Hello,

We are a toy company, and for next autumn we want a wired-remote chrome toy robot for children of six and up. It should drive up to a small thing on the floor, clamp it, lift it, carry it and set it down. We expect to sell 50,000 a year.

It has to handle things from 20 to 60 mm wide and up to 30 g, and raise them at least 80 mm in under 3 seconds. On tabletops and hard floors it should travel at 0.1 m/s or faster, and the child must be able to aim it. When the child lets go of the controls, everything stops and a lifted thing stays up.

To fit our shelf carton, the robot may be at most 200 mm long, 150 wide and 170 high, in any position of its arms. The handset may be at most 140 mm wide. The whole set with batteries should stay under 650 g.

Power comes from two C cells (IEC LR14, 26.2 mm across, 50 mm long, 3 V together), with no more than 3 W in normal running. The battery compartment must need a tool, and its fastener must not come loose.

Children are rough. A thumb will push a control with 30 N, and a hand of the robot will be tugged up, down or sideways with 15 N. It will be dropped from tables and lifted by its lead. EN 71-1 and EN 62115 apply.

Our cost aim is 6 euros a set, packed, without cells. We have our own moulding hall, decorating line and screwdriver benches, and regular suppliers for castings, pressings, springs, turned and headed parts, electronics, motors, textiles and print.

Regards,
Product management

---

**Four movements for six euros**

The robot must travel, aim, clamp and lift. The plain answer is a motor for each wheel, one for the lift and one for the clamp. That means four motors, four switches and eight cores in the lead, which I don't believe fits 6 euros. One motor with a shifting gearbox is cheaper still, but then the child can't choose the next movement. I take two motors and give each two jobs, selected by its direction. Four cores are enough, and two levers with push and pull cover everything.

The selector is an idler on a carrier that swings round a sun pinion. A small spring brakes the idler, so the sun drags the carrier round to one stop or the other, and tooth load keeps it there. The price is that each of the four movements runs one way only, and that shapes the rest.

**Where the cells go**

Two C cells weigh 130 g, against about 255 g for the robot. The upper body is full of arm drive and the base is full of travel drive, so cells in the robot need a layer of their own. At 26 mm that takes my 150 mm robot to 176 mm, over the limit. They go in the handset, end to end along its lower edge. Their bay is 108 mm long, in a case 120 mm wide.

**Travelling and aiming**

A size 130 motor gives about 0.7 mN m at 9,500 rpm. A crown gear and three spur stages, each 3:1, make 81:1. The wheels turn at 117 rpm, and with 22 mm tyres that is 0.13 m/s. At 60% efficiency the torque is 0.7 × 81 × 0.6 = 34 mN m, or 3.1 N at the tread. The rear wheels carry about three quarters of the robot's 2.5 N, so they slip before the motor stalls.

The left wheel is always driven. Going ahead, the idler drives the right wheel through a reversing pinion; swung over, it meets the right axle gear directly, and the robot spins on the spot. A roller in each toe, 48.5 mm ahead of centre, carries the front. A 30 g load on level arms hangs 52 mm beyond the rollers, which is 1,600 g mm against some 12,000 from the robot's own weight, so it doesn't tip.

**Lifting with a shaft that never reverses**

A geared quadrant would need reversal and end switches. A crank needs neither. Its shaft stands 12 mm behind the shoulder axis, and its pin runs at 6 mm radius in a slotted lever, so the arms sweep asin(6/12) = 30 degrees each side of level. The pads are 101 mm out, so they rise 101 mm. The rise takes 240 degrees of crank and the return 120, so the slow stroke does the lifting.

The arm train is 504:1 and ends in worms with a lead angle of 4.8 degrees. These should lock, so a lifted thing stays up, and the branch not in use stays put. The crank turns at 19 rpm and the rise takes 2.1 s. Load and arms need about 30 + 18 = 48 mN m at the shoulders. On the rising side the lever turns at most a third as fast as the crank, so the crank needs about 16 mN m. It has 0.7 × 504 × 0.2 = 71.

A locked worm and a child's tug don't go together. A sprung leaf in a notched lever therefore clicks over at about 0.11 N m, or 1.1 N at the hands. It sits after the crank, so it works in every crank position. Beyond that, solid stops take the load: ribs in the front shell, and the top of the arm motor's pocket. A 15 N tug upward puts about 15 × 101 / 29 = 52 N on the ribs. In the arm's 7.6 mm square acetal root it makes about 18 MPa in torsion.

**Clamping things of any width**

An eccentric of 3.5 mm throw moves a slider, and a yoke on the slider swings both arms through bell cranks. A rigid link would stall on the first thing it met, so one preloaded spring lies in windows of slider and yoke and gives way in both directions. It starts at about 5.5 N, which leaves 5.5 / 2 × 24 / 101 = 0.65 N at each pad. Holding 30 g then needs a friction coefficient of 0.23, which soft TPE should give. With the arms down, the pads' centres close to 14 mm and open to 79. I set the faces parallel at 26 mm, so on a 60 mm thing each leans 9.5 degrees and tends to push it forward. Friction has to hold that too.

**What 50,000 a year asks of the pieces**

This volume pays for injection moulds, and moulded housings and gears keep the mass down where zinc would not. The body splits into front and rear shells, because the ribbed neck would lock in a mould that opened upward. The shells are ABS with 1.5 mm walls. Their chrome is vapour-deposited aluminium between lacquers, which goes on after moulding. The dome is clear ABS, which bends where crystal polystyrene splinters. Spur gears and worms are acetal; the worm wheels are nylon, since the two run better together than acetal on itself. Shafts and special pins are headed from wire rather than turned, and plain gear and hinge pins are standard dowels. The motor pinions are brass, pressed on.

**Handset and lead**

Each lever rocks over two bronze leaves. At rest both touch the minus bridge, which shorts the motor and brakes it; pressing one down to the plus link runs it. A torsion spring centres the lever. The slot's end stops it 9.6 mm above its pivot. With 30 N at the top of the knob, the 5 mm square shank sees 30 × 20.4 / 20.8 = 29 MPa, so it is polycarbonate. Each motor has a resettable fuse that holds 0.5 A. The battery door has one screw, kept in by a retaining washer.

Both motors are fixed to the body, so no wire crosses a joint. The lead is knotted behind a soft flanged bush at each end. In the robot its cores run through forks that keep them off the left wheel.

**Putting it together**

The arm unit is stacked from the front and screwed to four places in the rear shell. The chassis follows, then the head with its deck and dome, and the front shell, held by four screws, traps chassis and head. The arms go on last. The lead is soldered before the shells close, so changing it means opening the body. The owner's only service is the cells.

**Check against the brief**

- Width 20 to 60 mm: met on travel, 14 to 79 mm with arms lowered and 13 to 72 mm with them level. Grip on 30 g: to be tested, above all at 60 mm.
- Lift of 80 mm in 3 s: met, 101 mm; 2.1 s by calculation.
- Speed: met by calculation, 0.13 m/s against 0.1.
- Aiming: not shown. It turns one way only and can't back up. Two motors cost me that. The toe rollers also drag sideways in a turn. With the wheels 36.5 mm off centre it spins at up to 117 × 6 × 11 / 36.5 = 212 degrees a second, while a 60 mm thing leaves about 5 degrees either side between the open pads. A child who overshoots must go round again. The turn needs a slower gear, and the buyer has to say whether one direction will do.
- Stop on release: met, by shorted motors. Holding a lifted thing: to be tested, since at 4.8 degrees the greased worms lock only while friction stays above about 0.08. If they creep, they need a smaller lead angle.
- Robot size: met, about 174 × 130 × 150 mm at the widest and longest arm positions, where 200 × 150 × 170 is allowed. Handset: met, 120 mm of 140.
- Mass: estimated at 475 g; to be weighed.
- 3 W: two motors at 0.5 A make 3 W, with no slack; to be tested.
- Battery compartment: met. The cross-head screw needs a screwdriver, and its 5 mm washer can't pass the door's 2.9 mm hole.
- 30 N on a control: 29 MPa in the shank; to be tested with its knob and case.
- 15 N at a hand: stops provided; to be tested in all directions.
- Drops, lifting by the lead, EN 71-1 and EN 62115: to be tested.
- Cost: not costed. Two motors, four cores, moulded gears and headed pins serve it, but the 6 euros must still be checked against suppliers' prices and our own moulding and assembly times.

Besides the aiming, two weak spots remain. The swinging idlers' contact ratio falls from 1.3 to 1.06 when all play adds up. And if the clamp is stopped half way on a wide thing, I estimate the lift needs up to 83 mN m, which is uncomfortably near the clutch's limit. Before release the idlers' play has to be tightened, and the clutch measured with worn notches; if it slips too early, its leaf must be stiffer.

design.py (build123d, millimetres) builds the pieces and their assembly, and ends with product, the parts list, where each made piece names the folder of its shop programs. Its other words: bodies: what moves as one, the first standing still; joins: how the copies of a body hold; joints: a tree, each at 0 in the pose drawn; stops: copies that meet at the end of a range; loops: pins that close a linkage; couples: gears, screws, belts and cables; rolls: how it runs on the floor; springs: their two ends; cables: drawn only; order: each copy with the way it comes from, and how far; show: about six seconds of the product at work; along: threaded on before the wire is fixed; window: a spring in windows of both bodies; bends: pressed aside as the other moves; yearly: how many are made in a year; spec: the ratings, loads, sizes and flows of such a product; drives: what moves each axis; tools: tool points with their payload. Part 1 of 3:

FILE: design.py
"""Wired-remote chrome toy robot that clamps, lifts and carries small things. x is forward, z up.

Each of its two motors does two jobs, by an idler that swings over when the motor is reversed. One drives ahead or turns
on the spot. The other turns a crank that rocks both arms in their cradle, or an eccentric that opens and closes them through a spring.
"""

from functools import cache
from math import acos, atan2, cos, degrees, dist, inf, pi, radians, sin, sqrt, tan

from build123d import *


# Moulding, fits and screws
WALL = 1.6
DRAFT = 0.7  # degrees
PLAY = 0.1  # round a running pin, and between faces that rub
GRIP, LIGHT_GRIP = 0.06, 0.02  # interference of a pressed shaft: in acetal, and in ABS
LEAD_IN, GATE_SINK = 0.3, 0.6
SCREW, SCREW_L, LONG_SCREW_L = 2.6, 8, 20  # tapping screws
PILOT, CLEAR, WELL, BOSS = 2.1, 2.9, 5.4, 5.4
SMALL_SCREW, SMALL_SCREW_L = 2.2, 6.5
SMALL_PILOT, SMALL_CLEAR, SMALL_WELL, SMALL_BOSS = 1.75, 2.5, 4.6, 4.4
SPIGOT, SPIGOT_H, SOCKET_BOSS = 4.9, 1, 7  # registers on the screw bosses

# Axes
SHOULDER_Z = 69
HINGE_Y = 34  # clamp hinges
ARM_DROP = 30  # the arms rest this far below level

# Body
HEIGHT = 150
BARREL_R, BARREL_Z0, BARREL_Z1 = 46.7, 34, 84
SHELL = 1.5
DOME_R, DOME_WALL = 40, 1.3
COLLAR_Z = 108.5
FLANGE_R, FLANGE_Z0, FLANGE_Z1, FLANGE_Z2 = 42.5, 103.1, 104.7, 106.2  # deck rim and dome flange
BODY_OUTSIDE = [(38, 25), (38, 29.2), (40.6, 30.7, 0.9), (38.8, 32.2), (BARREL_R, BARREL_Z0, 1.5), (BARREL_R, BARREL_Z1 + 1, 4), (43.5, 88),
                (37.4, 90), (37.4, 90.6), (40.4, 92, 0.8), (38.7, 93.2), (41.8, 94.6, 0.7), (40.2, 95.7), (43, 97, 0.7), (41, 98.4),
                (41, 99.2), (BARREL_R, 102, 2), (BARREL_R, 106.7, 2.2), (DOME_R, COLLAR_Z)]  # waist, barrel, ribbed neck, collar
BODY_INSIDE = [(37.5, 22), (37.5, 25.7), (36.3, 26.9), (36.3, 32.6), (BARREL_R - SHELL, 35.4), (BARREL_R - SHELL, BARREL_Z1), (42.5, 86.5),
               (35.7, 88.8), (35.7, 91.5),
               (39.3, 97), (39.3, FLANGE_Z0 - 0.3), (FLANGE_R + 0.5, FLANGE_Z0), (FLANGE_R + 0.5, FLANGE_Z2), (DOME_R + 0.25, FLANGE_Z2 + 0.25),
               (DOME_R + 0.25, COLLAR_Z + 2)]
BASE_Z0, BASE_Z1, BASE_HALF_L, BASE_HALF_W, BASE_BEVEL = 2.2, 27.4, 40.3, 47, 2.2
STEP_X, STEP_HALF_W, STEP_Z = 43.5, 44.9, 25.2
TOE_X, TOE_Y0, TOE_Y1, TOE_Z, TOE_R = 60, 16, 43.8, 22.8, 8
HEEL_X, HEEL_Y1, HEEL_Z = 47.5, 45, 19.4
WINDOW_Z0, WINDOW_Z1, WINDOW_FRONT, WINDOW_REAR = 60, 84, 25, 10.5  # shoulder opening
SEAM_ANGLE, SEAM_LEVELS = 42, (52, 79)  # engraved panel lines
CHEST_HALF_W, CHEST_Z0, CHEST_Z1, CHEST_H = 28.5, 66, 82, 1.2
CHEST_STEPS = [(2, 0.75), (4, 0.3)]  # from the frame's edge, and above the barrel
BELLY_X, BELLY_HALF_W, BELLY_Z0, BELLY_Z1, BUTTON_PITCH = 50.5, 15, 46, 64.5, (8, 4.6)
BUTTON, BELLY_BAR, BELLY_STUD_D = (5.5, 3), (6.5, 3), 3
BELLY_SIDE_Y, BELLY_SIDE_X, BELLY_BAR_Z, BELLY_STUD_Z = 23.5, 42.2, 60, 52
PACK_HALF_W, PACK_Z0, PACK_Z1 = 20, 36.6, 85
PACK_CASE_X, PACK_CASE_HALF = 52.6, [(14, 39.5, 2), (14, 53, 2)]
PACK_SIDE = [(47.7, PACK_Z0), (47.7, 53.5), (56.2, 68.2, 1.5), (53, 77, 20), (47.7, PACK_Z1, 2)]
PACK_RIBS, PACK_RIB_X, PACK_RIB_H = (38.6, 44.6, 51), 48.3, 3.4
SIDE_BOSS_Y, SIDE_BOSS_Z, SIDE_BOSS_D, SIDE_BOSS_L = 46.4, 39.4, 8.4, 10
NECK_SCREW_Y, NECK_SCREW_Z = 31, 95.5
STOP_X, STOP_Y, STOP_Z = 26, 2.5, (95.2, 101.6)  # ribs that catch the cradle when the arms are forced up
SHELL_SEAT = 2.5  # plastic under the heads of the shell screws

# Head
HEAD_Z0, HEAD_CHEEK_Z, HEAD_Z1 = 111, 118.5, 133.3
HEAD_HALF_L, HEAD_TOP_HALF_L, HEAD_HALF_W, HEAD_LEAN, HEAD_SIDE_R = 26.5, 18.5, 22, 3.2, 78
EAR_Z, EAR_Y = 123.5, 26.5
KNOB_TOP, HEAD_KNOB_D, HEAD_PLATE_HALF_L, HEAD_PLATE_HALF_W = 141.5, 8.7, 12, 13
NECK_R = 15
EYE_Y, EYE_Z, EYE_W, EYE_H = 8.6, 126, 13, 11.4
MOUTH_Z, MOUTH_W, MOUTH_H = 115.4, 9, 4.4
HEAD_PEGS = [(-12, 114.4), (12, 114.4)]
INSERT_T, INSERT_HALF = 1.5, [(7, HEAD_Z0 + 2.2), (7, 117.4), (15, 119), (15, HEAD_Z1 - 2.4)]

# Arm: x runs along it from the shoulder, y across it, z outward from the robot's centre plane
ARM_SETBACK = 1  # the disc's centre lies this far behind the arm root
DISC_R, DISC_TOP, PLATEAU_R = 20.4, 60.4, 13
ARM_FACE, HAND_Z = 48.3, 22.6
ARM_INSIDE = [(-35, ARM_FACE + 5.5), (-2.5, ARM_FACE), (2, ARM_FACE), (16, ARM_FACE + 0.9), (39, 46.5), (81, HAND_Z),
              (135, HAND_Z)]  # hollowed to clear the barrel at both ends of the clamp's swing
ARM_OUTSIDE = [(-25, 55), (40, 55), (82, 30.4), (125, 30.4)]
BEAM_HALF = [(0, 17.2), (40, 9.7), (82, 9.2), (86, 9.2)]
HAND_HALF = [(80.5, 0), (81.5, 9.4), (87.6, 14.7, 2), (92.6, 14.2), (93, 12.6), (101.2, 12.2), (112, 9.6, 16), (117.6, 4.2, 4)]
HAND_ROOM = [(82, 9.4), (88, 14.2, 3), (93, 12.5), (101.2, 12.2), (112, 9.4, 16), (116.8, 4.2, 4)]
HAND_TOP = 31.4
ARM_SCREWS = [(0, 15, 56.4), (0, -15, 56.4), (88.4, 0, 29.6)]  # place and height of each seat
ELBOW_X, ELBOW_R = 47, 6.4
WRIST_RIB_X, WRIST_RIB_PITCH, WRIST_RIBS, WRIST_BOSS_D, WRIST_RING_D = 94.3, 2, 4, 9, 6.6
RELIEF, LOBE_D, STUD_D, STUD_ANGLES = 0.7, 7, 4, (160, 200)
ARM_RIB, ARM_PANEL = [(16, 9.7), (40, 5.3), (40, 4.1), (16, 8.5)], (23.5, 34, -2.6, 2.6, 0.8)
GROOVES, PANEL_GROOVES, GROOVE_DEPTH = (-4.5, -1.5, 1.5, 4.5), (27, 30.5), 0.45
CLAW_X, CLAW_L, CLAW_GAP, CLAW_TIP = 114, 20, 2.4, 118.2
CAP_H, CAP_HEX_R, CAP_HEX_H, CAP_SLOT = 1.9, 5.5, 0.9, 1.4
CAP_AT, CAP_D, CAP_PEG = (6.5, 3.5), 17.4, 6
PAD_X, PAD_T, HATCH_PITCH, HATCH_ANGLE = 102, 2.4, 5.9, 57
PAD_WEDGE = 4
PAD_PEGS, PAD_PEG, PAD_HEAD, PAD_HEAD_H = [(96, -5), (96, 5), (109, 0)], 3.5, 6.5, 1.2
STUB, STUB_END, STUB_DRAFT, SOCKET, SOCKET_Z = 7.6, 53, 0.5, 11, 42  # square end of the arm root and its socket
BRACE_R, BRACE_Z = 13, 56.1  # ribs that brace the socket against a ring in the shell

# Controller: x across it, y up from its lower edge, z forward from its seam
CASE_HALF = [(60, 0, 6), (60, 52, 6), (37, 61, 4), (37, 82, 6)]
CASE_BACK, CASE_FRONT, CASE_PANEL, CASE_WALL = 13, 21, 26, 2.1
PANEL_HALF = [(55, 5, 4), (55, 50.5, 3), (33, 59, 3)]
CASE_PAD = [(21, 62, 2), (34, 62, 2), (34, 79, 2), (21, 79, 2)]
GRILLE_AT, GRILLE_BAR, GRILLE_PITCH, GRILLE_BARS = (-7, 62.5), (50, 1.5), 2.9, 6
FIELD, BEZEL_HALF_W, BEZEL_Y, BEZEL_H, CASE_STUDS = (-30, 30, 12, 54, 2), 7.5, (16, 50.5), 0.6, [(33, 55), (50, 10)]
LEVER_X, LEVER_Y, LEVER_Z, LEVER_SWING = 44, 43.5, 17, 15
SHANK, LEVER_PIVOT, KNOB_SEAT, KNOB_Z0, KNOB_Z1, KNOB_D, KNOB_NECK, KNOB_EDGE = 5, 3.5, 12.6, 28.5, 47, 16, 9, 0.8
CASE_SCREWS, CASE_SEAT = [(-29.2, 72.4), (29.2, 72.4), (-54, 38), (54, 38)], 2
CABLE_D, BUSH_D, BUSH_H = 3.8, 14, 6.5
BUSH_NECK, BUSH_NECK_L, BUSH_FLANGE, BUSH_FLANGE_T = 7, 2.3, 12, 2
CORE_D, KNOT_IN = 1.1, 13
KNOT_HALF = [(9, 0, 0), (4.2, 1.9, -0.7), (1.3, 3.5, -1.5), (-1.2, 5.7, -1.6), (-3.2, 6.7, 0.8), (-4, 5.2, 3.7), (-3.1, 2.2, 4.7),
             (-1.3, -0.1, 3.1), (0, -0.4, 0)]  # an overhand knot: along the cable, up and sideways
CONTROLLER_AT = (150, 70)

# Gears, all greased at assembly
MODULE, PRESSURE, BACKLASH, CENTRE_PLAY = 0.5, 20, 0.05, 0.08
MOTOR_TEETH, MOTOR_SHIFT, MOTOR_PINION_D, MOTOR_PINION_L, MOTOR_PINION_BORE = 8, 0.3, 5.2, 4, 1.95
PINION_TEETH, GEAR_TEETH, SHIFT = 10, 30, 0.25
CROWN_TEETH, WORM_GEAR_TEETH, WORM_WHEEL_TEETH = 24, 14, 32
GEAR_T, PINION_L, PIN, SHORT_PIN, LONG_PIN = 2, 5.6, 2, 20, 30
STAGE = MODULE * (PINION_TEETH + GEAR_TEETH) / 2 + CENTRE_PLAY
SWING_R = MODULE * (PINION_TEETH + 1.6 * SHIFT)  # from a sun pinion to its idler: contact ratio 1.3, and 1.06 with all play taken up
PIN_BOSS, SUN_BOSS = 4.2, 3.6  # the thinner boss stands 0.35 clear of the neighbouring gear's tips
IDLER_AT, CARRIER_AT, CARRIER_T, CARRIER_END_R = 5.5, 11.1, 3, 2.5  # levels above the back of the sun's gear
IDLER_PIN_L, IDLER_HEAD_D, IDLER_HEAD_H = 10.3, 3.6, 0.8
DRAG_SPRING = dict(wire=0.2, outer=3, active_coils=3, free_length=3.2, fitted_length=1.7)  # 0.35 N: 0.3 mN m to swing a carrier

# Can motor, size 130
MOTOR_D, MOTOR_FLATS, MOTOR_L, MOTOR_CAP, MOTOR_TABS = 20.1, 15.1, 25, 5, 3
MOTOR_SHAFT_L, MOTOR_BOSS, MOTOR_BOSS_H, MOTOR_TAB_X, LEAD_D = 9, 6.1, 1.6, 6.6, 0.5
MOTOR_RPM, MOTOR_TORQUE, MOTOR_STALL = 9500, 0.0007, 0.0035  # under load; N m
MOTOR_AMPS, CIRCUIT_AMPS = 2.1, 1.3  # stalled: with 3 V on its terminals, and behind cells, fuse and cable

# Chassis
FLOOR_Z0, FLOOR_Z1, LEDGE, INLET_Y, INLET_Z = 4, 5.5, 2.5, 27.5, 11.6
MIDDLE_LEDGE, INNER_LEDGE, OUTER_LEDGE = (7, 13), (18.5, 23.5), (36.5, 41.5)  # clear of the rollers and the cable's inlet
WIRE_FORKS, FORK_SLOT, FORK_Z = [(-10.5, 26.5), (20, 31.4)], 2.4, (16.6, 20.5)
WHEEL_D, RIM_D, TYRE_W, TYRE_EDGE, TYRE_STRETCH, WHEEL_Y = 22, 18, 7, 0.8, 0.6, 33
AXLE_X, AXLE_D, AXLE_L, AXLE_BOSS_END = -17, 2.5, 38.5, 27
AXLE_BUSH_D, AXLE_BUSH_L, AXLE_FLANGE_T = 4.4, 3, 1
ROLLER_AT, ROLLER_D, ROLLER_W, ROLLER_WEB, SKID_X = (48.5, 30), 15, 9, 1.6, -33

# Travel drive: x forward and y up from the axle, z toward the robot's right
DRIVE_SUN_ANGLE, DRIVE_SUN_Z, DRIVE_MIDDLE_Z, DRIVE_SPLIT = 120, -6.5, -11.5, -16.2
DRIVE_MIDDLE_R, REVERSER_R, DRIVE_MOTOR_Y = 11.3, 7.5, 3.8
AXLE_GEAR_T, AXLE_GEAR_L = 2.4, 3.95
CROWN_R0, CROWN_R1, CROWN_DROP, CROWN_T = 5.8, 7.1, 2.85, 1.5
DRIVE_WALL, DRIVE_LEFT, DRIVE_RIGHT = 1.4, -19.3, 10
DRIVE_ROOM = [(-6, -8.4, 7), (4.5, -8.4, 7), (9.5, -3.95), (24.6, -3.95, 1), (24.6, 11.55, 1), (17.5, 11.9), (10, 19.1, 7), (-14, 17.4, 9),
              (-14, 0, 5)]
DRIVE_SCREWS, DRIVE_SEAT = [(-17.8, 7), (34, 15.7)], 2.5
EAR_Z0, EAR_T = 11.2, 1.6

# Arm gearbox: x to the robot's left, y up, z forward
CRANK_X, CRANK_R, CRANK_PIN_L = -12, 6, 6
WORM_D, WORM_L, WORM_GEAR_T, WORM_REACH, SELECTOR_SWING = 6, 8, 5, 10.3, 38
THRUST_HUB_D, THRUST_HUB_H = 3.4, 0.5
ARM_SUN_Z, ARM_FIRST_Z, ARM_FIRST_ANGLE, ARM_MOTOR_Y = -16.8, -11, -55, 41
BOX_HALF_W, BOX_Y0, BOX_Y1, BOX_R, BOX_BACK = 16.2, 31.6, 81.6, 7, -34.8
PARTITION_Z, PARTITION_TOP = -6, 59.5
BOX_SCREWS, COVER_RIB_H = [(0, 84), (-18.6, 45.4), (18.6, 45.4)], 3.7
MOUNTS, MOUNT_SEAT = [(y, z) for z in (46.2, 76) for y in (-10, 10)], 42.6
WORM_WHEEL_T, JOURNAL_D, CRANK_D, CRANK_T = 3.6, 8, 9.6, 2.7
DOGS, DOG_R, DOG_W, DOG_H = 3, (1.5, 3), 1.6, 1.2
CAM_R, CAM_THROW, CAM_T, CAM_SQUARE, CAM_SQUARE_L, CAM_HUB = 5.7, 3.5, 3.2, 4.5, 3.5, 8
ROD_L, ROD_T, ROD_RING_R, ROD_END_R, ROD_PEG = 17, 3, 7.1, 2.7, 3
COLLAR_Y, COLLAR_T, COLLAR_D = 1.7, 1, 6

# Cradle: x along the arms, y along the shoulder axis
CRADLE_GAP, TRUNNION_D, TRUNNION_SEAT, TRUNNION_HUB, CHEEK_Y0, CHEEK_Y1 = 4.1, 5, 5.2, 6.4, 23, 26.3
CRADLE_BACK, CRADLE_SIDE, CRADLE_FRONT, NOSE_X, NOSE_HALF_W = 8.6, 39.3, 31.5, (7, 38.5), 6.2
CRADLE_WALLS = [(17, CRADLE_SIDE, 5), (CRADLE_FRONT, 23.5, 5), (CRADLE_FRONT, NOSE_HALF_W), (NOSE_X[1], NOSE_HALF_W)]
CRADLE_HALF = [(NOSE_X[0], NOSE_HALF_W), (CRADLE_BACK, 9), (CRADLE_BACK, CHEEK_Y0), (-9.2, CHEEK_Y0), (-9.2, 31), (-4.5, CRADLE_SIDE),
               *CRADLE_WALLS]
REAR_SCREW, FRONT_SCREW_X, LID_SEAT, LID_BOSS = (-5.3, 27), 26, 9.4, 7.4
HINGE_PIN, HINGE_PIN_L, ROOT_HUB, ROOT_T = 3, 16, 8.6, 4
TIP_X, TIP_Y, TIP_R = 16.5, 10, 3
ROOT_FRONT, ROOT_REAR = [(0, -4.2), (19.2, 2.5, 6), (18.3, 17)], [(13.6, 17.5), (11, 12), (6.6, 6, 2), (0, 4.2)]
SLIDER_X, SLIDER_T, SLIDER_END_R, SPRING_X = 5, 3, 3, 12
YOKE_X, YOKE_ROOF_X, YOKE_HALF_W, YOKE_TOP, FINGER_T, FINGER_Y = (10, 32.4), 12.4, 4.3, 5.3, 2.4, 14.6
YOKE_RANGE = [-3.8, 4.5]  # to the ends of its pocket in the lid
GRIP_SPRING = dict(wire=0.5, outer=5.6, active_coils=10, free_length=29.5, fitted_length=18)  # 5.5 to 9.2 N: 0.65 to 1.1 N at the pads

# Lift clutch, between the slotted lever and the cradle
LIFT_LEVER_Y, LIFT_LEVER_T, LIFT_LEVER_W = 19.5, 3.3, 5.8
RATCHET_R, NOTCHES, NOTCH_PITCH, NOTCH_SLOPE = 7.5, 5, 30, 40
DETENT_AT, DETENT_R, DETENT_SLOPE = (8.4, 80), 2, 55  # the centre of the leaf's nose: radius and angle
CLUTCH_T, CLUTCH_W, CLUTCH_NOSE_W, CLUTCH_HEEL, CLUTCH_KNEE, CLUTCH_DROOP = 0.4, 10.5, 4, 3.2, 4, 3
CLUTCH_PRELOAD, CLUTCH_SLIP = 11, 0.11  # degrees, for 9 N at the nose; N m at the shoulders, or 1.1 N at the hands

# Cells and switches in the controller
CELL_D, CELL_L, CELL_Y, CELL_Z = 26.2, 50, 19, 2  # IEC R14 (C)
BAY_HALF_L, BAY_R, DOOR_TABS = 54, 13.4, (-30, 30)
DOOR_SCREW, DOOR_SINK, DOOR_CUP, DOOR_WELL, DOOR_LOBE = (0, 39.3), 2.2, 8, 5.5, 5
DOOR_THREAD, DOOR_SCREW_L, NUT_D, NUT_L, KEEPER_D, KEEPER_T = 2.5, 6, 3.5, 4, 5, 0.5  # M2.5 screw, brass insert, retaining washer
TERMINAL_X, TERMINAL_T, TERMINAL_HALF_W, TERMINAL_Z, TAG_Z = 53.2, 0.4, 7, (-11.2, 13.2), 18.6
TAG_HOLE, TAG_HOLE_Z, DIMPLE_D, DIMPLE_H = 1.5, 17, 4, 1  # on the dimple, the shortest pip keeps the cell 0.8 off the bay's ribs
CELL_SPRING = dict(wire=0.6, outer=9, active_coils=3, free_length=13, fitted_length=5.4)  # 5.5 N, and 3.5 N on the shortest cells
BOARD_Z, BOARD_T, BOARD_HALF_L, BOARD_HALF_W, BOARD_SCREW_X = 12, 1.6, 46.5, 11, 28
LEAF_X0, LEAF_KNEE, LEAF_X1, LEAF_Y, LEAF_W, LEAF_T, LEAF_BEND = 17.5, 21, 43, 6, 4, 0.25, 0.6
LEAF_SLOPE, LEAF_PRELOAD = 6.5, 5  # degrees; 0.4 N on the minus bridge
LINK_T, PLUS_LINK_X, LINK_LEG_Y, BRIDGE_X, BRIDGE_LEG_Y, BRIDGE_BAR, CONTACT_GAP = 0.5, 36.5, 2, 38.5, 9.2, 1.5, 0.3
LEG_W, LEG_L, LEG_HOLE = 0.8, 3, 1.3
LEVER_HUB, LEVER_HUB_Z, LEVER_LUG, CENTRING_RIB = 4.4, (3.1, 7.9), (3.5, 4.7), 5.45
COIL_WIRE, COIL_TURNS, COIL_PITCH, COIL_LEG, COIL_PRELOAD = 0.9, 3.5, 1, 6.5, 24  # 1.5 N at the knob to start, 3 N at the stop
BOARD_SCREW_HOLE, WIRE_HOLE, WIRE_PITCH, WIRE_PAD_Y = 3, 0.85, 4.2, 6.5
CELL_PADS, CORE_PADS = [((k - 0.5) * WIRE_PITCH, -WIRE_PAD_Y) for k in range(2)], [((k - 1.5) * WIRE_PITCH, WIRE_PAD_Y) for k in range(4)]


# ---------------------------------------------------------------- features

CUT, KEEP = Mode.SUBTRACT, Mode.INTERSECT
TAPER = tan(radians(DRAFT))


def polar(radius, angle, centre=(0, 0)):
    return centre[0] + radius * cos(radians(angle)), centre[1] + radius * sin(radians(angle))


def bearing(start, end):
    return degrees(atan2(end[1] - start[1], end[0] - start[0]))


def corner(a, b, opposite):
    """The angle of a triangle between its sides a and b."""
    return degrees(acos((a * a + b * b - opposite * opposite) / (2 * a * b)))


def both_sides(half, about="x"):
    """A whole outline from the half of it that lies on one side of an axis."""
    turned = [(p[0], -p[1], *p[2:]) if about == "x" else (-p[0], *p[1:]) for p in half if p[about == "x"]]
    return [*half, *turned[::-1]]


def outline(points, inset=0):
    """A sketch through corners (x, y) or (x, y, radius), drawn in by inset."""
    if sum(a[0] * b[1] - b[0] * a[1] for a, b in zip(points, points[1:] + points[:1])) < 0:
        points = points[::-1]
    corners = []
    for before, here, after in zip(points[-1:] + points[:-1], points, points[1:] + points[:1]):
        turn = (bearing(here, after) - bearing(before, here) + 180) % 360 - 180
        at = polar(inset / cos(radians(turn / 2)), bearing(before, here) + turn / 2 + 90, here)
        corners.append((at, max(here[2] - inset * (1 if turn > 0 else -1), 0.8) if len(here) > 2 and inset else here[2] if len(here) > 2 else 0))
    with BuildSketch() as sketch:
        Polygon(*[at for at, _ in corners], align=None)
        for at, radius in corners:
            if radius:
                fillet(sketch.vertices().sort_by_distance((*at, 0))[0], radius)
    return sketch.sketch


def frame(x0, x1, y0, y1, radius=0):
    return outline([(x, y, radius) for x, y in ((x0, y0), (x1, y0), (x1, y1), (x0, y1))])


def oval(at, width, height, turned=0):
    """A slot with round ends; a disc if width and height are the same."""
    with BuildSketch() as sketch:
        with Locations(at):
            Circle(width / 2) if width == height else SlotOverall(width, height, rotation=turned)
    return sketch.sketch


def block(sketch, start, end, plane=Plane.XY, draft=0):
    """The sketch extruded from one level of a plane to another; with draft it narrows on the way."""
    with BuildPart() as part:
        for face in sketch.faces():
            extrude(face if face.normal_at().Z > 0 else -face, abs(end - start), taper=draft)
    return plane.offset(start).location * (part.part if end > start else part.part.mirror(Plane.XY))


def turned(points, at=(0, 0), plane=Plane.XY):
    """A body of revolution about the plane's normal, from its half section (radius, level)."""
    section = outline(points).rotate(Axis.X, 90)
    with BuildPart() as part:
        revolve(section, Axis.Z)
    return plane.location * Pos(*at) * part.part


def post(at, start, end, diameter, plane=Plane.XY, draft=DRAFT):
    """A round post, or the pin that cores a hole: of that diameter at its end, and wider toward its start."""
    root = diameter / 2 + abs(end - start) * tan(radians(draft))
    return turned([(0, start), (root, start), (diameter / 2, end), (0, end)], at, plane)


def rod(at, start, end, diameter, plane=Plane.XY):
    return post(at, start, end, diameter, plane, 0)


def seat(at, mouth, end, diameter, plane=Plane.XY, draft=0):
    """The pin that cores a seat, with a lead-in at its mouth."""
    way, r = (1 if end > mouth else -1), diameter / 2 + abs(end - mouth) * tan(radians(draft))
    return turned([(0, mouth), (r + LEAD_IN, mouth), (r, mouth + way * LEAD_IN), (diameter / 2, end), (0, end)], at, plane)


def pilot(at, mouth, end):
    """The pin that cores a tapping screw's hole."""
    return post(at, mouth, end, PILOT - 0.08, draft=0.55)


def box(x0, x1, y0, y1, z0, z1):
    return block(frame(x0, x1, y0, y1), z0, z1)


def sideways(points, half_width, inset=0):
    """An outline in x and z, extruded to both sides."""
    return block(outline(points, inset), -half_width, half_width, Plane.XZ)


def strip(corners, radius, thickness, half_width):
    """Bent strip: its middle line runs through corners in x and z."""
    with BuildSketch() as section:
        with BuildLine():
            FilletPolyline(*corners, radius=radius)
        trace(line_width=thickness)
    return block(section.sketch, -half_width, half_width, Plane.XZ)


def pair(y):
    return -y, y


FRONT_HALF = box(0, 80, -80, 80, -10, 160)


# ---------------------------------------------------------------- body shells, each built toward +x


def base_section(half_width, top, bevel, inset=0):
    low = -5 if inset else BASE_Z0
    return outline(both_sides([(half_width, low), (half_width, top - bevel, 1), (half_width - bevel, top, 1)], "y"), inset)


def foot(side, front, inset=0):
    """A toe of the front shell, or a heel of the rear one."""
    low, wide, end = -5 if inset else BASE_Z0, TOE_Y1 if front else HEEL_Y1, TOE_X if front else HEEL_X
    side_view = [(end, TOE_Z, TOE_R), (0, TOE_Z + 2)] if front else [(end, HEEL_Z, 1), (BASE_HALF_L - 2, TOE_Z + 2), (0, TOE_Z + 2)]
    section = outline([(side * TOE_Y0, low), (side * wide, low), (side * wide, TOE_Z + 0.5, 2.5), (side * TOE_Y0, TOE_Z + 0.5, 2.5)], inset)
    with BuildPart() as part:
        add(block(section, 0, end + 1, Plane.YZ, DRAFT))
        add(sideways([(-5, -9), (end, -9), *side_view, (-5, TOE_Z + 2)], 60, inset), mode=KEEP)
    return part.part


def backpack(inset=0):
    with BuildPart() as part:
        add(block(outline([(y, z, 2) for y, z in ((-PACK_HALF_W, PACK_Z0), (PACK_HALF_W, PACK_Z0), (PACK_HALF_W, PACK_Z1),
                                                  (-PACK_HALF_W, PACK_Z1))], inset),
                  36, 60, Plane.YZ, 1.5))
        add(sideways([(30, PACK_Z0 - 1), (PACK_SIDE[0][0], PACK_Z0 - 1), *PACK_SIDE[1:], (30, PACK_Z1 + 1)], 30, inset), mode=KEEP)
    return part.part


def belly(inset=0):
    with BuildPart() as part:
        add(block(outline(both_sides([(BELLY_HALF_W, BELLY_Z0 - 0.5, 1), (BELLY_HALF_W, BELLY_Z1, 1)], "y"), inset), 40, 55, Plane.YZ, 2))
        add(sideways([(30, 40), (39, 40), (BELLY_X, BELLY_Z0 + 2.5), (BELLY_X, 70), (30, 70)], 30, inset), mode=KEEP)
    return part.part


def pack_case(inset=0):
    """The small case low on the backpack."""
    return block(outline(both_sides(PACK_CASE_HALF, "y"), inset), 44, PACK_CASE_X - inset, Plane.YZ, 6)


def shoulder_window(front):
    return block(frame(-60, 60, WINDOW_Z0, WINDOW_Z1, 1.5), 0, WINDOW_FRONT if front else WINDOW_REAR, Plane.YZ,
                 1).cut(box(-1, 30, -34, 34, 50, 90))


@cache
def shell_room(front):
    """All that the core forms inside a body shell."""
    with BuildPart() as room:
        add(turned([(0, BODY_INSIDE[0][1]), *BODY_INSIDE, (0, BODY_INSIDE[-1][1])]).rotate(Axis.Z, 180))
        add(FRONT_HALF, mode=KEEP)
        add(block(base_section(BASE_HALF_W, BASE_Z1, BASE_BEVEL, SHELL), 0, BASE_HALF_L - SHELL, Plane.YZ, DRAFT))
        add([foot(side, front, SHELL) for side in pair(1)])
        if front:
            add(block(base_section(STEP_HALF_W, STEP_Z, BASE_BEVEL, SHELL), 0, STEP_X - SHELL, Plane.YZ, DRAFT))
            add(belly(SHELL))
        else:
            add([backpack(SHELL), pack_case(SHELL)])
        add(shoulder_window(front))
    return room.part


def shell_skin(front):
    with BuildPart() as skin:
        add(turned([(0, BODY_OUTSIDE[0][1]), *BODY_OUTSIDE, (0, COLLAR_Z)]).rotate(Axis.Z, 180))
        add(FRONT_HALF, mode=KEEP)
        # panel lines round the shoulders
        flanks = block(outline([(0, 0), polar(90, SEAM_ANGLE), (0, 90), (-5, 0), (0, -90), polar(90, -SEAM_ANGLE)]), 40, 90)
        for z in SEAM_LEVELS:
            add(turned([(BARREL_R - 0.4, z), (BARREL_R + 0.4, z - 0.8), (BARREL_R + 0.4, z + 0.8)]).rotate(Axis.Z, 180) & flanks, mode=CUT)
        for angle in pair(SEAM_ANGLE):
            notch = polar(BARREL_R - 0.45, angle)
            add(block(outline([notch, polar(1.5, angle - 45, notch), polar(1.5, angle + 45, notch)]), BARREL_Z0 + 1.5, BARREL_Z1 + 3), mode=CUT)
        # base
        add(block(base_section(BASE_HALF_W, BASE_Z1, BASE_BEVEL), 0, BASE_HALF_L, Plane.YZ, DRAFT))
        add([foot(side, front) for side in pair(1)])
        for y in pair(SIDE_BOSS_Y):
            r = SIDE_BOSS_D / 2
            add(turned([(0, 0), (r, 0), (r - 0.2, SIDE_BOSS_L, 2.5 if front else 0.4), (0, SIDE_BOSS_L)], (y, SIDE_BOSS_Z), Plane.YZ))
        if front:
            add(block(base_section(STEP_HALF_W, STEP_Z, BASE_BEVEL), 0, STEP_X, Plane.YZ, DRAFT))
            # framed chest panel
            add(block(frame(*pair(CHEST_HALF_W), CHEST_Z0, CHEST_Z1, 1), 30, 55, Plane.YZ, 1) & rod((0, 0), 60, 90, 2 * (BARREL_R + CHEST_H)))
            for edge, high in CHEST_STEPS:
                field = frame(*pair(CHEST_HALF_W - edge), CHEST_Z0 + edge, CHEST_Z1 - edge, 1)
                add(block(field, 55, 30, Plane.YZ, 1) - rod((0, 0), 60, 90, 2 * (BARREL_R + high)), mode=CUT)
            # belly box with its keypad, and the bars and studs beside it
            add(belly())
            add(block(frame(2 - BELLY_HALF_W, BELLY_HALF_W - 2, BELLY_Z0 + 3.5, BELLY_Z1 - 1.6), BELLY_X + 1, BELLY_X - 0.4, Plane.YZ), mode=CUT)
            for column in (-1, 0, 1):
                for row in (-1, 0, 1):
                    at = column * BUTTON_PITCH[0], (BELLY_Z0 + BELLY_Z1) / 2 + 1 + row * BUTTON_PITCH[1]
                    add(block(oval(at, *BUTTON), BELLY_X - 0.5, BELLY_X + 0.5, Plane.YZ, 10))
            for y in pair(BELLY_SIDE_Y):
                add(block(oval((y, BELLY_BAR_Z), *BELLY_BAR, 90), 39, BELLY_SIDE_X, Plane.YZ, 3))
                add(post((y, BELLY_STUD_Z), 39, BELLY_SIDE_X, BELLY_STUD_D, Plane.YZ, 3))
        else:
            add([backpack(), pack_case()])
            for z in PACK_RIBS:
                add(block(frame(*pair(PACK_HALF_W + 0.9), z - PACK_RIB_H / 2, z + PACK_RIB_H / 2, 0.8), 39, PACK_RIB_X, Plane.YZ, 1.5))
    return skin.part


SHELL_SCREWS = [*[(y, SIDE_BOSS_Z) for y in pair(SIDE_BOSS_Y)], *[(y, NECK_SCREW_Z) for y in pair(NECK_SCREW_Y)]]


def shell_wells():
    """Screw wells in the rear shell."""
    return [*[post(at, 40, SHELL_SEAT, WELL, Plane.YZ) for at in SHELL_SCREWS], *[post(at, 60, MOUNT_SEAT, WELL, Plane.YZ) for at in MOUNTS]]


def body_shell(front):
    skin, room = shell_skin(front), shell_room(front)
    with BuildPart() as shell:
        add(skin)
        add(room, mode=CUT)
        bosses = [post(at, 30, 0, BOSS if front and at[1] > SHOULDER_Z else SIDE_BOSS_D - 0.6 if front else WELL + 2.8, Plane.YZ)
                  for at in SHELL_SCREWS]
        if not front:
            bosses += [post(at, 60, MOUNT_SEAT - SHELL - SPIGOT_H, WELL + 2.4, Plane.YZ) for at in MOUNTS]
        else:
            bosses += [block(frame(y - 0.75, y + 0.75, *STOP_Z), 41, STOP_X, Plane.YZ, 0.6) for y in pair(STOP_Y)]
        add([boss & skin for boss in bosses])
        # ledges that trap the floor plate
        ledges = ([(STEP_X, MIDDLE_LEDGE), (TOE_X, INNER_LEDGE), (TOE_X, OUTER_LEDGE)] if front else
                  [(BASE_HALF_L, MIDDLE_LEDGE), (HEEL_X, OUTER_LEDGE)])
        add([box(x - SHELL - LEDGE, x - 1, side * y0, side * y1, *levels) for x, (y0, y1) in ledges for side in pair(1)
             for levels in ((BASE_Z0 + x * TAPER, FLOOR_Z0 - PLAY), (FLOOR_Z1 + PLAY, FLOOR_Z1 + 1.3))])
        add([box(0, 2.1, y - 1.8, y + 1.8, FLANGE_Z0, FLANGE_Z1) for y in pair(FLANGE_R + 0.2)], mode=CUT)  # keys the deck
        if front:
            for at in SHELL_SCREWS:
                add(post(at, 0.5, -SPIGOT_H, SPIGOT, Plane.YZ, 5))
                add(post(at, -SPIGOT_H, 14 if at[1] > SHOULDER_Z else SIDE_BOSS_L - 1.8, PILOT - 0.12, Plane.YZ, 0.5), mode=CUT)
        else:
            add(shell_wells(), mode=CUT)
            for at in SHELL_SCREWS:
                add(post(at, 0, SPIGOT_H + PLAY, SPIGOT + PLAY, Plane.YZ, 5), mode=CUT)
                add(rod(at, 0, SHELL_SEAT + 1, CLEAR, Plane.YZ), mode=CUT)
            for at in MOUNTS:
                add(rod(at, 30, MOUNT_SEAT - SHELL, BOSS + PLAY, Plane.YZ), mode=CUT)
                add(rod(at, 30, MOUNT_SEAT + 1, CLEAR, Plane.YZ), mode=CUT)
            # the cable's bush slides up into a notch of the left heel, and the floor plate shuts it in
            add(rod((-INLET_Y, INLET_Z), HEEL_X - 1, HEEL_X - CASE_WALL, BUSH_FLANGE, Plane.YZ))
            add(block(oval((-INLET_Y, 0), 2 * INLET_Z + BUSH_NECK, BUSH_NECK, 90), HEEL_X - 2.5, HEEL_X + 0.3, Plane.YZ), mode=CUT)
    return shell.part


@cache
def make_front_shell():
    return body_shell(True)


@cache
def make_rear_shell():
    return body_shell(False)


# ---------------------------------------------------------------- dome, deck and head


@cache
def make_dome():
    centre, inner = HEIGHT - DOME_R, DOME_R - DOME_WALL
    with BuildPart() as dome:
        with BuildSketch(Plane.XZ):
            with BuildLine():
                RadiusArc((DOME_R, centre), (0, HEIGHT), -DOME_R)
                Line((0, HEIGHT), (0, HEIGHT - DOME_WALL))
                RadiusArc((0, HEIGHT - DOME_WALL), (inner, centre), inner)
                Polyline((inner, centre), (inner + 0.1, FLANGE_Z1), (FLANGE_R, FLANGE_Z1), (FLANGE_R, FLANGE_Z2 - 0.1),
                         (DOME_R + 0.1, FLANGE_Z2 + 0.1), (DOME_R, centre))
            make_face()
        revolve(axis=Axis.Z)
    return dome.part


@cache
def make_deck():
    step = DOME_R - DOME_WALL - 0.3
    with BuildPart() as deck:
        add(turned([(NECK_R + PLAY, COLLAR_Z), (step - 0.2, COLLAR_Z, 1), (step, FLANGE_Z1), (FLANGE_R, FLANGE_Z1), (FLANGE_R, FLANGE_Z0 + 0.05),
                    (step - 1.4, FLANGE_Z0 + 0.05), (step - 1.6, COLLAR_Z - 1.4, 0.6), (NECK_R + PLAY, COLLAR_Z - 1.4)]))
        add([box(-2, 2, y - 1.5, y + 1.5, FLANGE_Z0 + 0.05, FLANGE_Z1 - 0.05) for y in pair(FLANGE_R + 0.2)])  # keys
        add(box(-NECK_R - 1.6, NECK_R + 1.6, -2.1, 2.1, FLANGE_Z0, COLLAR_Z + 1), mode=CUT)  # keys the head
    return deck.part


def head_facets(inset=0):
    fall = HEAD_HALF_L * tan(radians(1))
    return sideways([(-9, HEAD_Z0 - 0.2), (HEAD_HALF_L, HEAD_Z0 + fall), (HEAD_HALF_L, HEAD_CHEEK_Z), (HEAD_TOP_HALF_L, HEAD_Z1 - fall),
                     (-9, HEAD_Z1)], 40, inset)


@cache
def head_body(inset=0):
    """Half of the head, or with an inset the room in it."""
    r = HEAD_SIDE_R - inset
    flank = [(0, HEAD_Z0 - 2), (r, HEAD_Z0 - 2), (r, HEAD_CHEEK_Z, 25), (r - HEAD_LEAN, HEAD_Z1 + 1), (0, HEAD_Z1 + 1)]
    with BuildPart() as head:
        add(head_facets(inset))
        for y in pair(HEAD_SIDE_R - HEAD_HALF_W):
            add(turned(flank).rotate(Axis.Z, 180).translate((0, y, 0)), mode=KEEP)
        k, top, under = HEAD_KNOB_D / 2, HEAD_Z1 + 1.2, COLLAR_Z - 1.4
        if inset:
            add(turned([(0, under - 3), (NECK_R - inset, under - 3), (NECK_R - inset, HEAD_Z0 + 3), (0, HEAD_Z0 + 3)]).rotate(Axis.Z, 180))
            add(turned([(0, HEAD_Z1 - 3), (k - inset, HEAD_Z1 - 3), (k - inset, KNOB_TOP - 2), (0, KNOB_TOP - inset)]).rotate(Axis.Z, 180))
            ear = [(0, 15), (3, 15), (3, EAR_Y - 4.2), (0, EAR_Y - 3.4)]
        else:
            add(turned([(0, under - 1), (NECK_R - LEAD_IN, under - 0.8), (NECK_R, under - 0.4), (NECK_R, COLLAR_Z),
                        (NECK_R + 2, COLLAR_Z + 0.15), (NECK_R + 2, HEAD_Z0 + 1), (0, HEAD_Z0 + 1)]).rotate(Axis.Z, 180))  # neck
            add(box(NECK_R - 1, NECK_R + 1.5, -2, 2, under - 0.5, COLLAR_Z + 0.5))
            add(block(frame(*pair(HEAD_PLATE_HALF_W), HEAD_Z1 - 1.2, top, 0.4), 0, HEAD_PLATE_HALF_L, Plane.YZ, 1))  # top plate
            add(turned([(0, HEAD_Z1), (k, HEAD_Z1), (k, top + 3), (k - 0.5, top + 3.5), (k, top + 4), (k, KNOB_TOP - 0.3, 0.6),
                        (0, KNOB_TOP)]).rotate(Axis.Z, 180))  # knob
            ear = [(0, 18), (5.5, 18), (5, EAR_Y - 2.8, 1), (2.9, EAR_Y - 2.5), (2.7, EAR_Y - 0.3, 0.6), (0, EAR_Y)]
        for side in pair(1):
            add(turned(ear, plane=Plane((0, 0, EAR_Z), x_dir=(-1, 0, 0), z_dir=(0, side, 0))))
        add(FRONT_HALF, mode=KEEP)
    return head.part


def face_openings(grow=0):
    with BuildSketch() as openings:
        with Locations(*[(y, EYE_Z) for y in pair(EYE_Y)]):
            Ellipse(EYE_W / 2 + grow, EYE_H / 2 + grow)
        with Locations((0, MOUTH_Z)):
            SlotOverall(MOUTH_W + 2 * grow, MOUTH_H + 2 * grow)
    return block(openings.sketch, 16, 30, Plane.YZ)


def head_half(front):
    with BuildPart() as half:
        add(head_body())
        add(head_body(WALL), mode=CUT)
        for at in HEAD_PEGS:
            add(post(at, HEAD_HALF_L - 1, 0, 3.6 if front else 4.2, Plane.YZ, 0.5))
            add(rod(at, 0.5, -2.5, 2.2, Plane.YZ) if front else seat(at, 0, 3, 2.25, Plane.YZ), mode=Mode.ADD if front else CUT)
        if front:
            add(face_openings(), mode=CUT)
    return half.part


@cache
def make_head_front():
    return head_half(True)


@cache
def make_head_rear():
    return head_half(False)


@cache
def make_face_insert():
    """Red eyes and mouth on one plate, cemented behind the face."""
    with BuildPart() as insert:
        plate = outline(both_sides(INSERT_HALF, "y"))
        add(block(plate, 12, 30, Plane.YZ) & head_facets(WALL))
        add(face_openings(-PLAY) & head_facets(0.2) & block(plate, 12, 30, Plane.YZ))
        add(head_facets(WALL).translate((-INSERT_T, 0, 0)), mode=CUT)
    return insert.part


# ---------------------------------------------------------------- arms


def under(line, lift=0):
    """All that lies inboard of a line along the arm."""
    return sideways([*[(x, z + lift) for x, z in line], (line[-1][0], 0), (line[0][0], 0)], 40)


def vee(x, tip):
    """The section of a groove in the face y = 0."""
    return outline([(x, tip), (x + 2 * tip, -tip), (x - 2 * tip, -tip)])


def arm_parts(inset=0):
    """Disc, beam and hand, as solids or as the room in them."""
    low = HAND_Z - 2
    disc = turned([(0, 44), (DISC_R + 0.2 - inset, 44), (DISC_R - inset, 56 - inset * 0.7, 3 - inset), (PLATEAU_R - 2, DISC_TOP - 1 - inset, 12),
                   (0, DISC_TOP - 1 - inset)])
    with BuildPart() as beam:
        loft([Plane.YZ.offset(x) * outline(both_sides([(y + (z - low) * TAPER * 1.5, low - inset), (y, z - 0.15 * inset, 0 if inset else 1.3)],
                                                      "y"), inset)
              for (x, y), (_, z) in zip(BEAM_HALF, ARM_OUTSIDE)], ruled=True)
    with BuildPart() as hand:
        add(block(outline(both_sides(HAND_ROOM if inset else HAND_HALF), inset), low, HAND_TOP - inset * 1.2, draft=DRAFT))
        if not inset:
            chamfer(hand.faces().sort_by(Axis.Z)[-1].edges(), 0.6)
    return [disc, beam.part, hand.part]


def arm_wells():
    return [post((x, y), z + 8, z, SMALL_WELL, draft=2) for x, y, z in ARM_SCREWS]


def arm_shell(side):
    face = ARM_OUTSIDE[0][1]
    (x0, z0), (x1, z1) = ARM_OUTSIDE[1:3]
    slope = Plane((x0, 0, z0), x_dir=(x1 - x0, 0, z1 - z0), z_dir=(z0 - z1, 0, x1 - x0))
    cap_at = CAP_AT[0], side * CAP_AT[1]
    with BuildPart() as shell:
        add(arm_parts())
        # raised boss on the disc, with lobes round the screws and a seat for the cap
        add(post((0, 0), 57, DISC_TOP - 0.2, 2 * PLATEAU_R - 0.8, draft=8))
        add(post(cap_at, 56, DISC_TOP, CAP_D, draft=3))
        for x, y, z in ARM_SCREWS[:2]:
            add(post((x, y), z - 1, DISC_TOP - RELIEF, LOBE_D, draft=8))
        for angle in STUD_ANGLES:
            add(post(polar(PLATEAU_R, angle), 57, DISC_TOP - 0.5, STUD_D, draft=8))
        # ribs and panel on the upper arm
        for edge in pair(1):
            add(block(outline([(x, edge * y) for x, y in ARM_RIB]), face - 0.5, face + RELIEF - 0.1, draft=12))
        add(block(frame(*ARM_PANEL), face - 0.5, face + RELIEF, draft=12))
        for x in PANEL_GROOVES:
            add(block(vee(x, -GROOVE_DEPTH), -3, 3, Plane.XZ).translate((0, 0, face + RELIEF)), mode=CUT)
        # false elbow, and grooves along the forearm
        along = (ELBOW_X - x0) / slope.x_dir.X
        add(turned([(0, -1.5), (ELBOW_R + 0.8, -1.5), (ELBOW_R - 1.4, 1.3, 3), (0, 2.1)], (along, 0), slope))
        across = Plane(slope.origin, x_dir=slope.y_dir, z_dir=slope.x_dir)
        for y in GROOVES:
            add(block(vee(y, -GROOVE_DEPTH), along + ELBOW_R + 0.5, dist((x0, z0), (x1, z1)) - 2, across), mode=CUT)
        # wrist boss and ribs, and the parting of the claw
        add(post(ARM_SCREWS[2][:2], HAND_TOP - 1, HAND_TOP + RELIEF, WRIST_BOSS_D, draft=10))
        add(post(ARM_SCREWS[2][:2], HAND_TOP + 1, HAND_TOP + 0.1, WRIST_RING_D, draft=10), mode=CUT)
        for k in range(WRIST_RIBS):
            x = WRIST_RIB_X + k * WRIST_RIB_PITCH
            add(block(frame(x - 0.6, x + 0.6, -14 + k * 0.15, 14 - k * 0.15), HAND_Z - 1, HAND_TOP + RELIEF, draft=0.8))
        add(block(oval((CLAW_X, 0), CLAW_L, CLAW_GAP), HAND_TOP + 1, HAND_TOP - 0.9, draft=8), mode=CUT)
        add(post((CLAW_TIP, 0), HAND_TOP + 1, HAND_Z - 2.6, CLAW_GAP - 0.2), mode=CUT)
        add([*arm_parts(WALL), turned([(0, -2.5), (ELBOW_R - 0.4, -2.5), (ELBOW_R - 2.6, -0.1, 2), (0, 0.5)], (along, 0), slope)], mode=CUT)
        add(under(ARM_INSIDE), mode=CUT)
        add(turned([(BRACE_R - 1.1, BRACE_Z + 1.9), (BRACE_R + 0.7, BRACE_Z + 1.9), (BRACE_R + 0.6, BRACE_Z + PLAY),
                    (BRACE_R - 1, BRACE_Z + PLAY)]))
        for x, y, z in ARM_SCREWS:
            add(post((x, y), z + 1.2, z - 1.3, SMALL_WELL + 2.2, draft=2))
            add(rod((x, y), z - 2, z + 1, SMALL_CLEAR), mode=CUT)
        add(arm_wells(), mode=CUT)
        add(seat(cap_at, DISC_TOP, DISC_TOP - 4, CAP_PEG), mode=CUT)
    return shell.part


@cache
def make_right_arm_shell():
    return arm_shell(1)


@cache
def make_left_arm_shell():
    with BuildPart() as shell:
        add(mirror(make_right_arm_shell(), Plane.XZ, mode=Mode.PRIVATE))
    return shell.part


def stub_room(play=PLAY):
    half = STUB / 2 + play
    return block(frame(ARM_SETBACK - half, ARM_SETBACK + half, -half, half), HINGE_Y, STUB_END, draft=STUB_DRAFT)


@cache
def make_arm_cover():
    """Inner face of either arm, with the socket for the arm root."""
    with BuildPart() as cover:
        add(arm_parts(WALL + 0.2))
        add(under(ARM_INSIDE, WALL), mode=KEEP)
        half, plate = SOCKET / 2, ARM_FACE + WALL - 0.3
        for side in pair(1):
            add(block(frame(-BRACE_R, BRACE_R, *sorted((side * (half - WALL), side * (half + 0.1)))), plate, BRACE_Z, draft=DRAFT))
            add(block(frame(*sorted((side * 0.9, side * 2.1)), *pair(ARM_SCREWS[0][1])), plate, STUB_END + WALL, draft=DRAFT))
        add(under(ARM_INSIDE), mode=CUT)
        add([block(frame(ARM_SETBACK - half, ARM_SETBACK + half, -half, half, 2.2), plate, end, draft=DRAFT)
             for end in (SOCKET_Z, STUB_END + WALL)])
        add(stub_room(), mode=CUT)
        add(rod((ARM_SETBACK, 0), STUB_END - 1, STUB_END + 3, CLEAR), mode=CUT)
        for x, y, z in ARM_SCREWS:
            start = HAND_Z + 1 if x else plate
            add(post((x, y), start, z - 1.3, SMALL_BOSS))
            add(post((x, y), z - 1.3, z - SMALL_SCREW_L - (1 if x else 0.6), SMALL_PILOT - 0.05, draft=0.5), mode=CUT)
        add([rod(at, HAND_Z, HAND_Z + 3, PAD_PEG) for at in PAD_PEGS], mode=CUT)
    return cover.part

@cache
def make_grip_pad():
    """Moulded on to the arm cover: it runs through three holes, and forms a rivet's head behind each."""
    face = Plane((PAD_X, 0, HAND_Z - PAD_T)).rotated((0, -PAD_WEDGE, 0))
    with BuildPart() as pad:
        add(block(outline(both_sides([(82, 0), (82.2, 9), *HAND_HALF[2:]]), 0.5), HAND_Z, HAND_Z - 2 * PAD_T, draft=4))
        split(bisect_by=face)
        for angle in pair(HATCH_ANGLE):
            for k in range(-5, 5):
                along = Plane((k * HATCH_PITCH + 2, 0, 0), x_dir=(*polar(1, angle + 90), 0), z_dir=(*polar(1, angle), 0))
                add(face.location * block(vee(0, GROOVE_DEPTH), -25, 25, along), mode=CUT)
        add(rod((CLAW_TIP, 0), HAND_Z - PAD_T, HAND_Z, CLAW_GAP + 1), mode=CUT)
        for at in PAD_PEGS:
            add([rod(at, HAND_Z, HAND_Z + WALL, PAD_PEG), post(at, HAND_Z + WALL, HAND_Z + WALL + PAD_HEAD_H, PAD_HEAD, draft=5)])
    return pad.part


@cache
def make_shoulder_cap():
    r = CAP_D / 2
    with BuildPart() as cap:
        add(turned([(0, 0), (r, 0), (r, 0.6), (r - 2.4, CAP_H), (0, CAP_H)]))
        with BuildSketch(Plane.XY.offset(CAP_H)):
            RegularPolygon(CAP_HEX_R, 6)
        extrude(amount=CAP_HEX_H, taper=15)
        add(box(-r, r, *pair(CAP_SLOT / 2), CAP_H + 0.4, CAP_H + 2), mode=CUT)
        add(turned([(0, 0.5), ((CAP_PEG - PLAY) / 2, 0.5), ((CAP_PEG - PLAY) / 2, -2.6), (CAP_PEG / 2 - LEAD_IN, -3), (0, -3)]))
        add(post((0, 0), -3, 0.6, CAP_PEG - 2.6, draft=2), mode=CUT)
    return cap.part


# ---------------------------------------------------------------- gears


@cache
def teeth(count, shift=0, tip_d=None):
    """An involute gear's outline, with a tooth on +x."""
    pitch = MODULE * count / 2
    base, root = pitch * cos(radians(PRESSURE)), pitch - MODULE * (1.25 - shift)
    tip, foot = tip_d / 2 if tip_d else pitch + MODULE * (1 + shift), max(base, root)

    def half(r):
        roll = acos(min(base / r, 1))
        involute = tan(radians(PRESSURE)) - radians(PRESSURE) - tan(roll) + roll
        return degrees((pi / 2 + 2 * shift * tan(radians(PRESSURE))) / count - BACKLASH / (2 * pitch) + involute)

    flank = foot, (foot + tip) / 2, tip
    with BuildSketch() as sketch:
        with BuildLine():
            for k in range(count):
                at, step = 360 * k / count, 360 / count
                ThreePointArc(*[polar(r, at - half(r)) for r in flank])
                Line(polar(tip, at - half(tip)), polar(tip, at + half(tip)))
                ThreePointArc(*[polar(r, at + half(r)) for r in flank[::-1]])
                gap = [polar(foot, at + half(foot)), polar(root, at + half(foot)), polar(root, at + step - half(foot)),
                       polar(foot, at + step - half(foot))]
                Polyline(*(gap if foot > root else gap[1:3]))
        make_face()
    return sketch.sketch


def meshed(centre, angle, count, mate, mate_count):
    """The angle at which the gear at mate meshes with the one that stands at centre and angle."""
    way = bearing(centre, mate)
    return way + 180 - (0.5 - (way - angle) * count / 360) * 360 / mate_count


def bore(diameter, low, high):
    """A through hole with a lead-in at each end."""
    r = diameter / 2
    return turned([(0, low), (r + 0.2, low), (r, low + 0.2), (r, high - 0.2), (r + 0.2, high), (0, high)])


@cache
def make_motor_pinion():
    """The drill cuts a little over its size, which leaves the bore 0.02 to 0.04 under the motor's shaft."""
    with BuildPart() as pinion:
        extrude(teeth(MOTOR_TEETH, MOTOR_SHIFT, MOTOR_PINION_D), MOTOR_PINION_L, dir=(0, 0, 1))
        add(rod((0, 0), 0, MOTOR_PINION_L, MOTOR_PINION_BORE), mode=CUT)
    return pinion.part


@cache
def make_compound_gear():
    with BuildPart() as gear:
        extrude(teeth(GEAR_TEETH, -SHIFT), GEAR_T, dir=(0, 0, 1))
        add(block(teeth(PINION_TEETH, SHIFT), GEAR_T, GEAR_T + PINION_L))
        add(bore(PIN + PLAY, 0, GEAR_T + PINION_L), mode=CUT)
    return gear.part


@cache
def make_idler():
    with BuildPart() as gear:
        extrude(teeth(PINION_TEETH, SHIFT), PINION_L, dir=(0, 0, 1))
        add(bore(PIN + PLAY, 0, PINION_L), mode=CUT)
    return gear.part


@cache
def make_axle_gear():
    with BuildPart() as gear:
        extrude(teeth(GEAR_TEETH, -SHIFT), AXLE_GEAR_T, dir=(0, 0, 1))
        add(rod((0, 0), AXLE_GEAR_T, AXLE_GEAR_L, 6))
        add(bore(AXLE_D - GRIP, 0, AXLE_GEAR_L), mode=CUT)
    return gear.part


CROWN_HUB, CROWN_TOP = -2, CROWN_T + 3.8


@cache
def make_crown_gear():
    """Its crown teeth hang below z = 0; its pinion stands on top."""
    def section(radius, root, tip):
        return Plane.YZ.offset(radius) * outline(both_sides([(root, 0), (tip, -1.1)], "y"))

    with BuildPart() as tooth:
        loft([section(CROWN_R0, 0.52, 0.2), section(CROWN_R1, 0.84, 0.13)], ruled=True)
    with BuildPart() as gear:
        add(rod((0, 0), 0, CROWN_T, 2 * CROWN_R1 + 0.3))
        with PolarLocations(0, CROWN_TEETH):
            add(tooth.part)
        add(block(teeth(PINION_TEETH, SHIFT), CROWN_T, CROWN_TOP))
        add(rod((0, 0), CROWN_HUB, 0, 4.6))
        add(bore(PIN + PLAY, CROWN_HUB, CROWN_TOP), mode=CUT)
    return gear.part


@cache
def make_swing_carrier():
    """Swings on the sun gear's pin: a spring brakes its idler, so the sun drags it round to a stop, where the tooth load keeps it."""
    with BuildPart() as carrier:
        add(block(oval((SWING_R / 2, 0), SWING_R + 2 * CARRIER_END_R, 2 * CARRIER_END_R), 0, CARRIER_T))
        add(post((0, 0), 0, GEAR_T + PINION_L + PLAY - CARRIER_AT, 3.9))
        add(bore(PIN + PLAY, GEAR_T + PINION_L + PLAY - CARRIER_AT, CARRIER_T), mode=CUT)
        add(bore(PIN - GRIP, 0, CARRIER_T).translate((SWING_R, 0, 0)), mode=CUT)
    return carrier.part


def pointed(diameter, length):
    """The half section of a length of wire with a lead-in at each end."""
    r = diameter / 2
    return [(0, 0), (r - 0.2, 0), (r, LEAD_IN), (r, length - LEAD_IN), (r - 0.2, length), (0, length)]


# These pins and shafts are knurled wherever plastic is pressed on to them; the bought, plain pins are shut in blind holes
IDLER_PIN = [(0, -IDLER_HEAD_H), (IDLER_HEAD_D / 2 - 0.2, -IDLER_HEAD_H), (IDLER_HEAD_D / 2, 0.2 - IDLER_HEAD_H), (IDLER_HEAD_D / 2, 0),
             (PIN / 2, 0),
             (PIN / 2, IDLER_PIN_L - LEAD_IN), (PIN / 2 - 0.2, IDLER_PIN_L), (0, IDLER_PIN_L)]
HALF_AXLE, ROLLER_PIN, CRANK_PIN = pointed(AXLE_D, AXLE_L), pointed(PIN, SHORT_PIN), pointed(PIN, CRANK_PIN_L)
CRANK_Y = BOX_HALF_W + 0.4
CRANK_SHAFT = [(0, -BOX_HALF_W), (AXLE_D / 2 - 0.2, -BOX_HALF_W), (AXLE_D / 2, LEAD_IN - BOX_HALF_W), (AXLE_D / 2, COLLAR_Y),
               (COLLAR_D / 2, COLLAR_Y),
               (COLLAR_D / 2, COLLAR_Y + COLLAR_T), (AXLE_D / 2, COLLAR_Y + COLLAR_T), (AXLE_D / 2, CRANK_Y + CRANK_T - LEAD_IN),
               (AXLE_D / 2 - 0.2, CRANK_Y + CRANK_T), (0, CRANK_Y + CRANK_T)]


def make_idler_pin():
    return turned(IDLER_PIN)


def make_half_axle():
    return turned(HALF_AXLE)


def make_roller_pin():
    return turned(ROLLER_PIN)


def make_crank_pin():
    return turned(CRANK_PIN)


def make_crank_shaft():
    return turned(CRANK_SHAFT)


# ---------------------------------------------------------------- travel drive and chassis

AXLE = (0, 0)
DRIVE_SUN = polar(STAGE, DRIVE_SUN_ANGLE)
DRIVE_MIDDLE = polar(DRIVE_MIDDLE_R, DRIVE_SUN_ANGLE - corner(STAGE, DRIVE_MIDDLE_R, STAGE))
CROWN = DRIVE_MIDDLE[0] + sqrt(STAGE**2 - (DRIVE_MIDDLE[1] - DRIVE_MOTOR_Y) ** 2), DRIVE_MOTOR_Y
REVERSER = polar(REVERSER_R, DRIVE_SUN_ANGLE + 180 - corner(STAGE, REVERSER_R, STAGE), DRIVE_SUN)
AHEAD = bearing(DRIVE_SUN, REVERSER) % 360 - corner(SWING_R, REVERSER_R, SWING_R)  # the carrier's angle for straight travel
TURNING = DRIVE_SUN_ANGLE - 180 + corner(SWING_R, STAGE, STAGE)  # and for a turn on the spot
CROWN_Z = DRIVE_SPLIT + CROWN_DROP
DRIVE_MOTOR_X = CROWN[0] + 4.5 + MOTOR_SHAFT_L
DRIVE_PINS = {at: (start, start + length) for at, start,
              length in ((DRIVE_SUN, -9.8, SHORT_PIN), (DRIVE_MIDDLE, -19.6, LONG_PIN), (CROWN, -19.6, SHORT_PIN))}
DRIVE_EARS = [(13, DRIVE_LEFT - DRIVE_WALL - 4), (13, DRIVE_RIGHT + DRIVE_WALL + 4), (43, DRIVE_SPLIT + MOTOR_D / 2 + 5.6)]  # x and z of their screws


def drive_zones(depth, inset):
    """Gear room and motor room of one half, or with a negative inset their outsides. depth: 1 right, -1 left."""
    motor = frame(DRIVE_MOTOR_X - 0.15 + inset, DRIVE_MOTOR_X + MOTOR_L + 0.15 - inset, DRIVE_ROOM[3][1] + inset, DRIVE_ROOM[4][1] - inset,
                  0.5 - inset)
    return [block(outline(DRIVE_ROOM, inset), DRIVE_SPLIT, (DRIVE_RIGHT if depth > 0 else DRIVE_LEFT) - depth * inset, draft=0.6),
            block(motor, DRIVE_SPLIT, DRIVE_SPLIT + depth * (MOTOR_D / 2 + 0.1 - inset), draft=0.6)]


def drive_ear(x, z, depth):
    """A lug with an open slot, screwed down on the floor plate."""
    y = EAR_Z0 - WHEEL_D / 2
    lug = block(frame(x - 4, x + 4, y - 0.05, y + EAR_T + 0.05), z - depth * 4.6, z + depth * 3, draft=0.6)
    return lug - block(oval((x, z + depth * 3), 6 + CLEAR, CLEAR, 90), -3, 3, Plane.XZ)
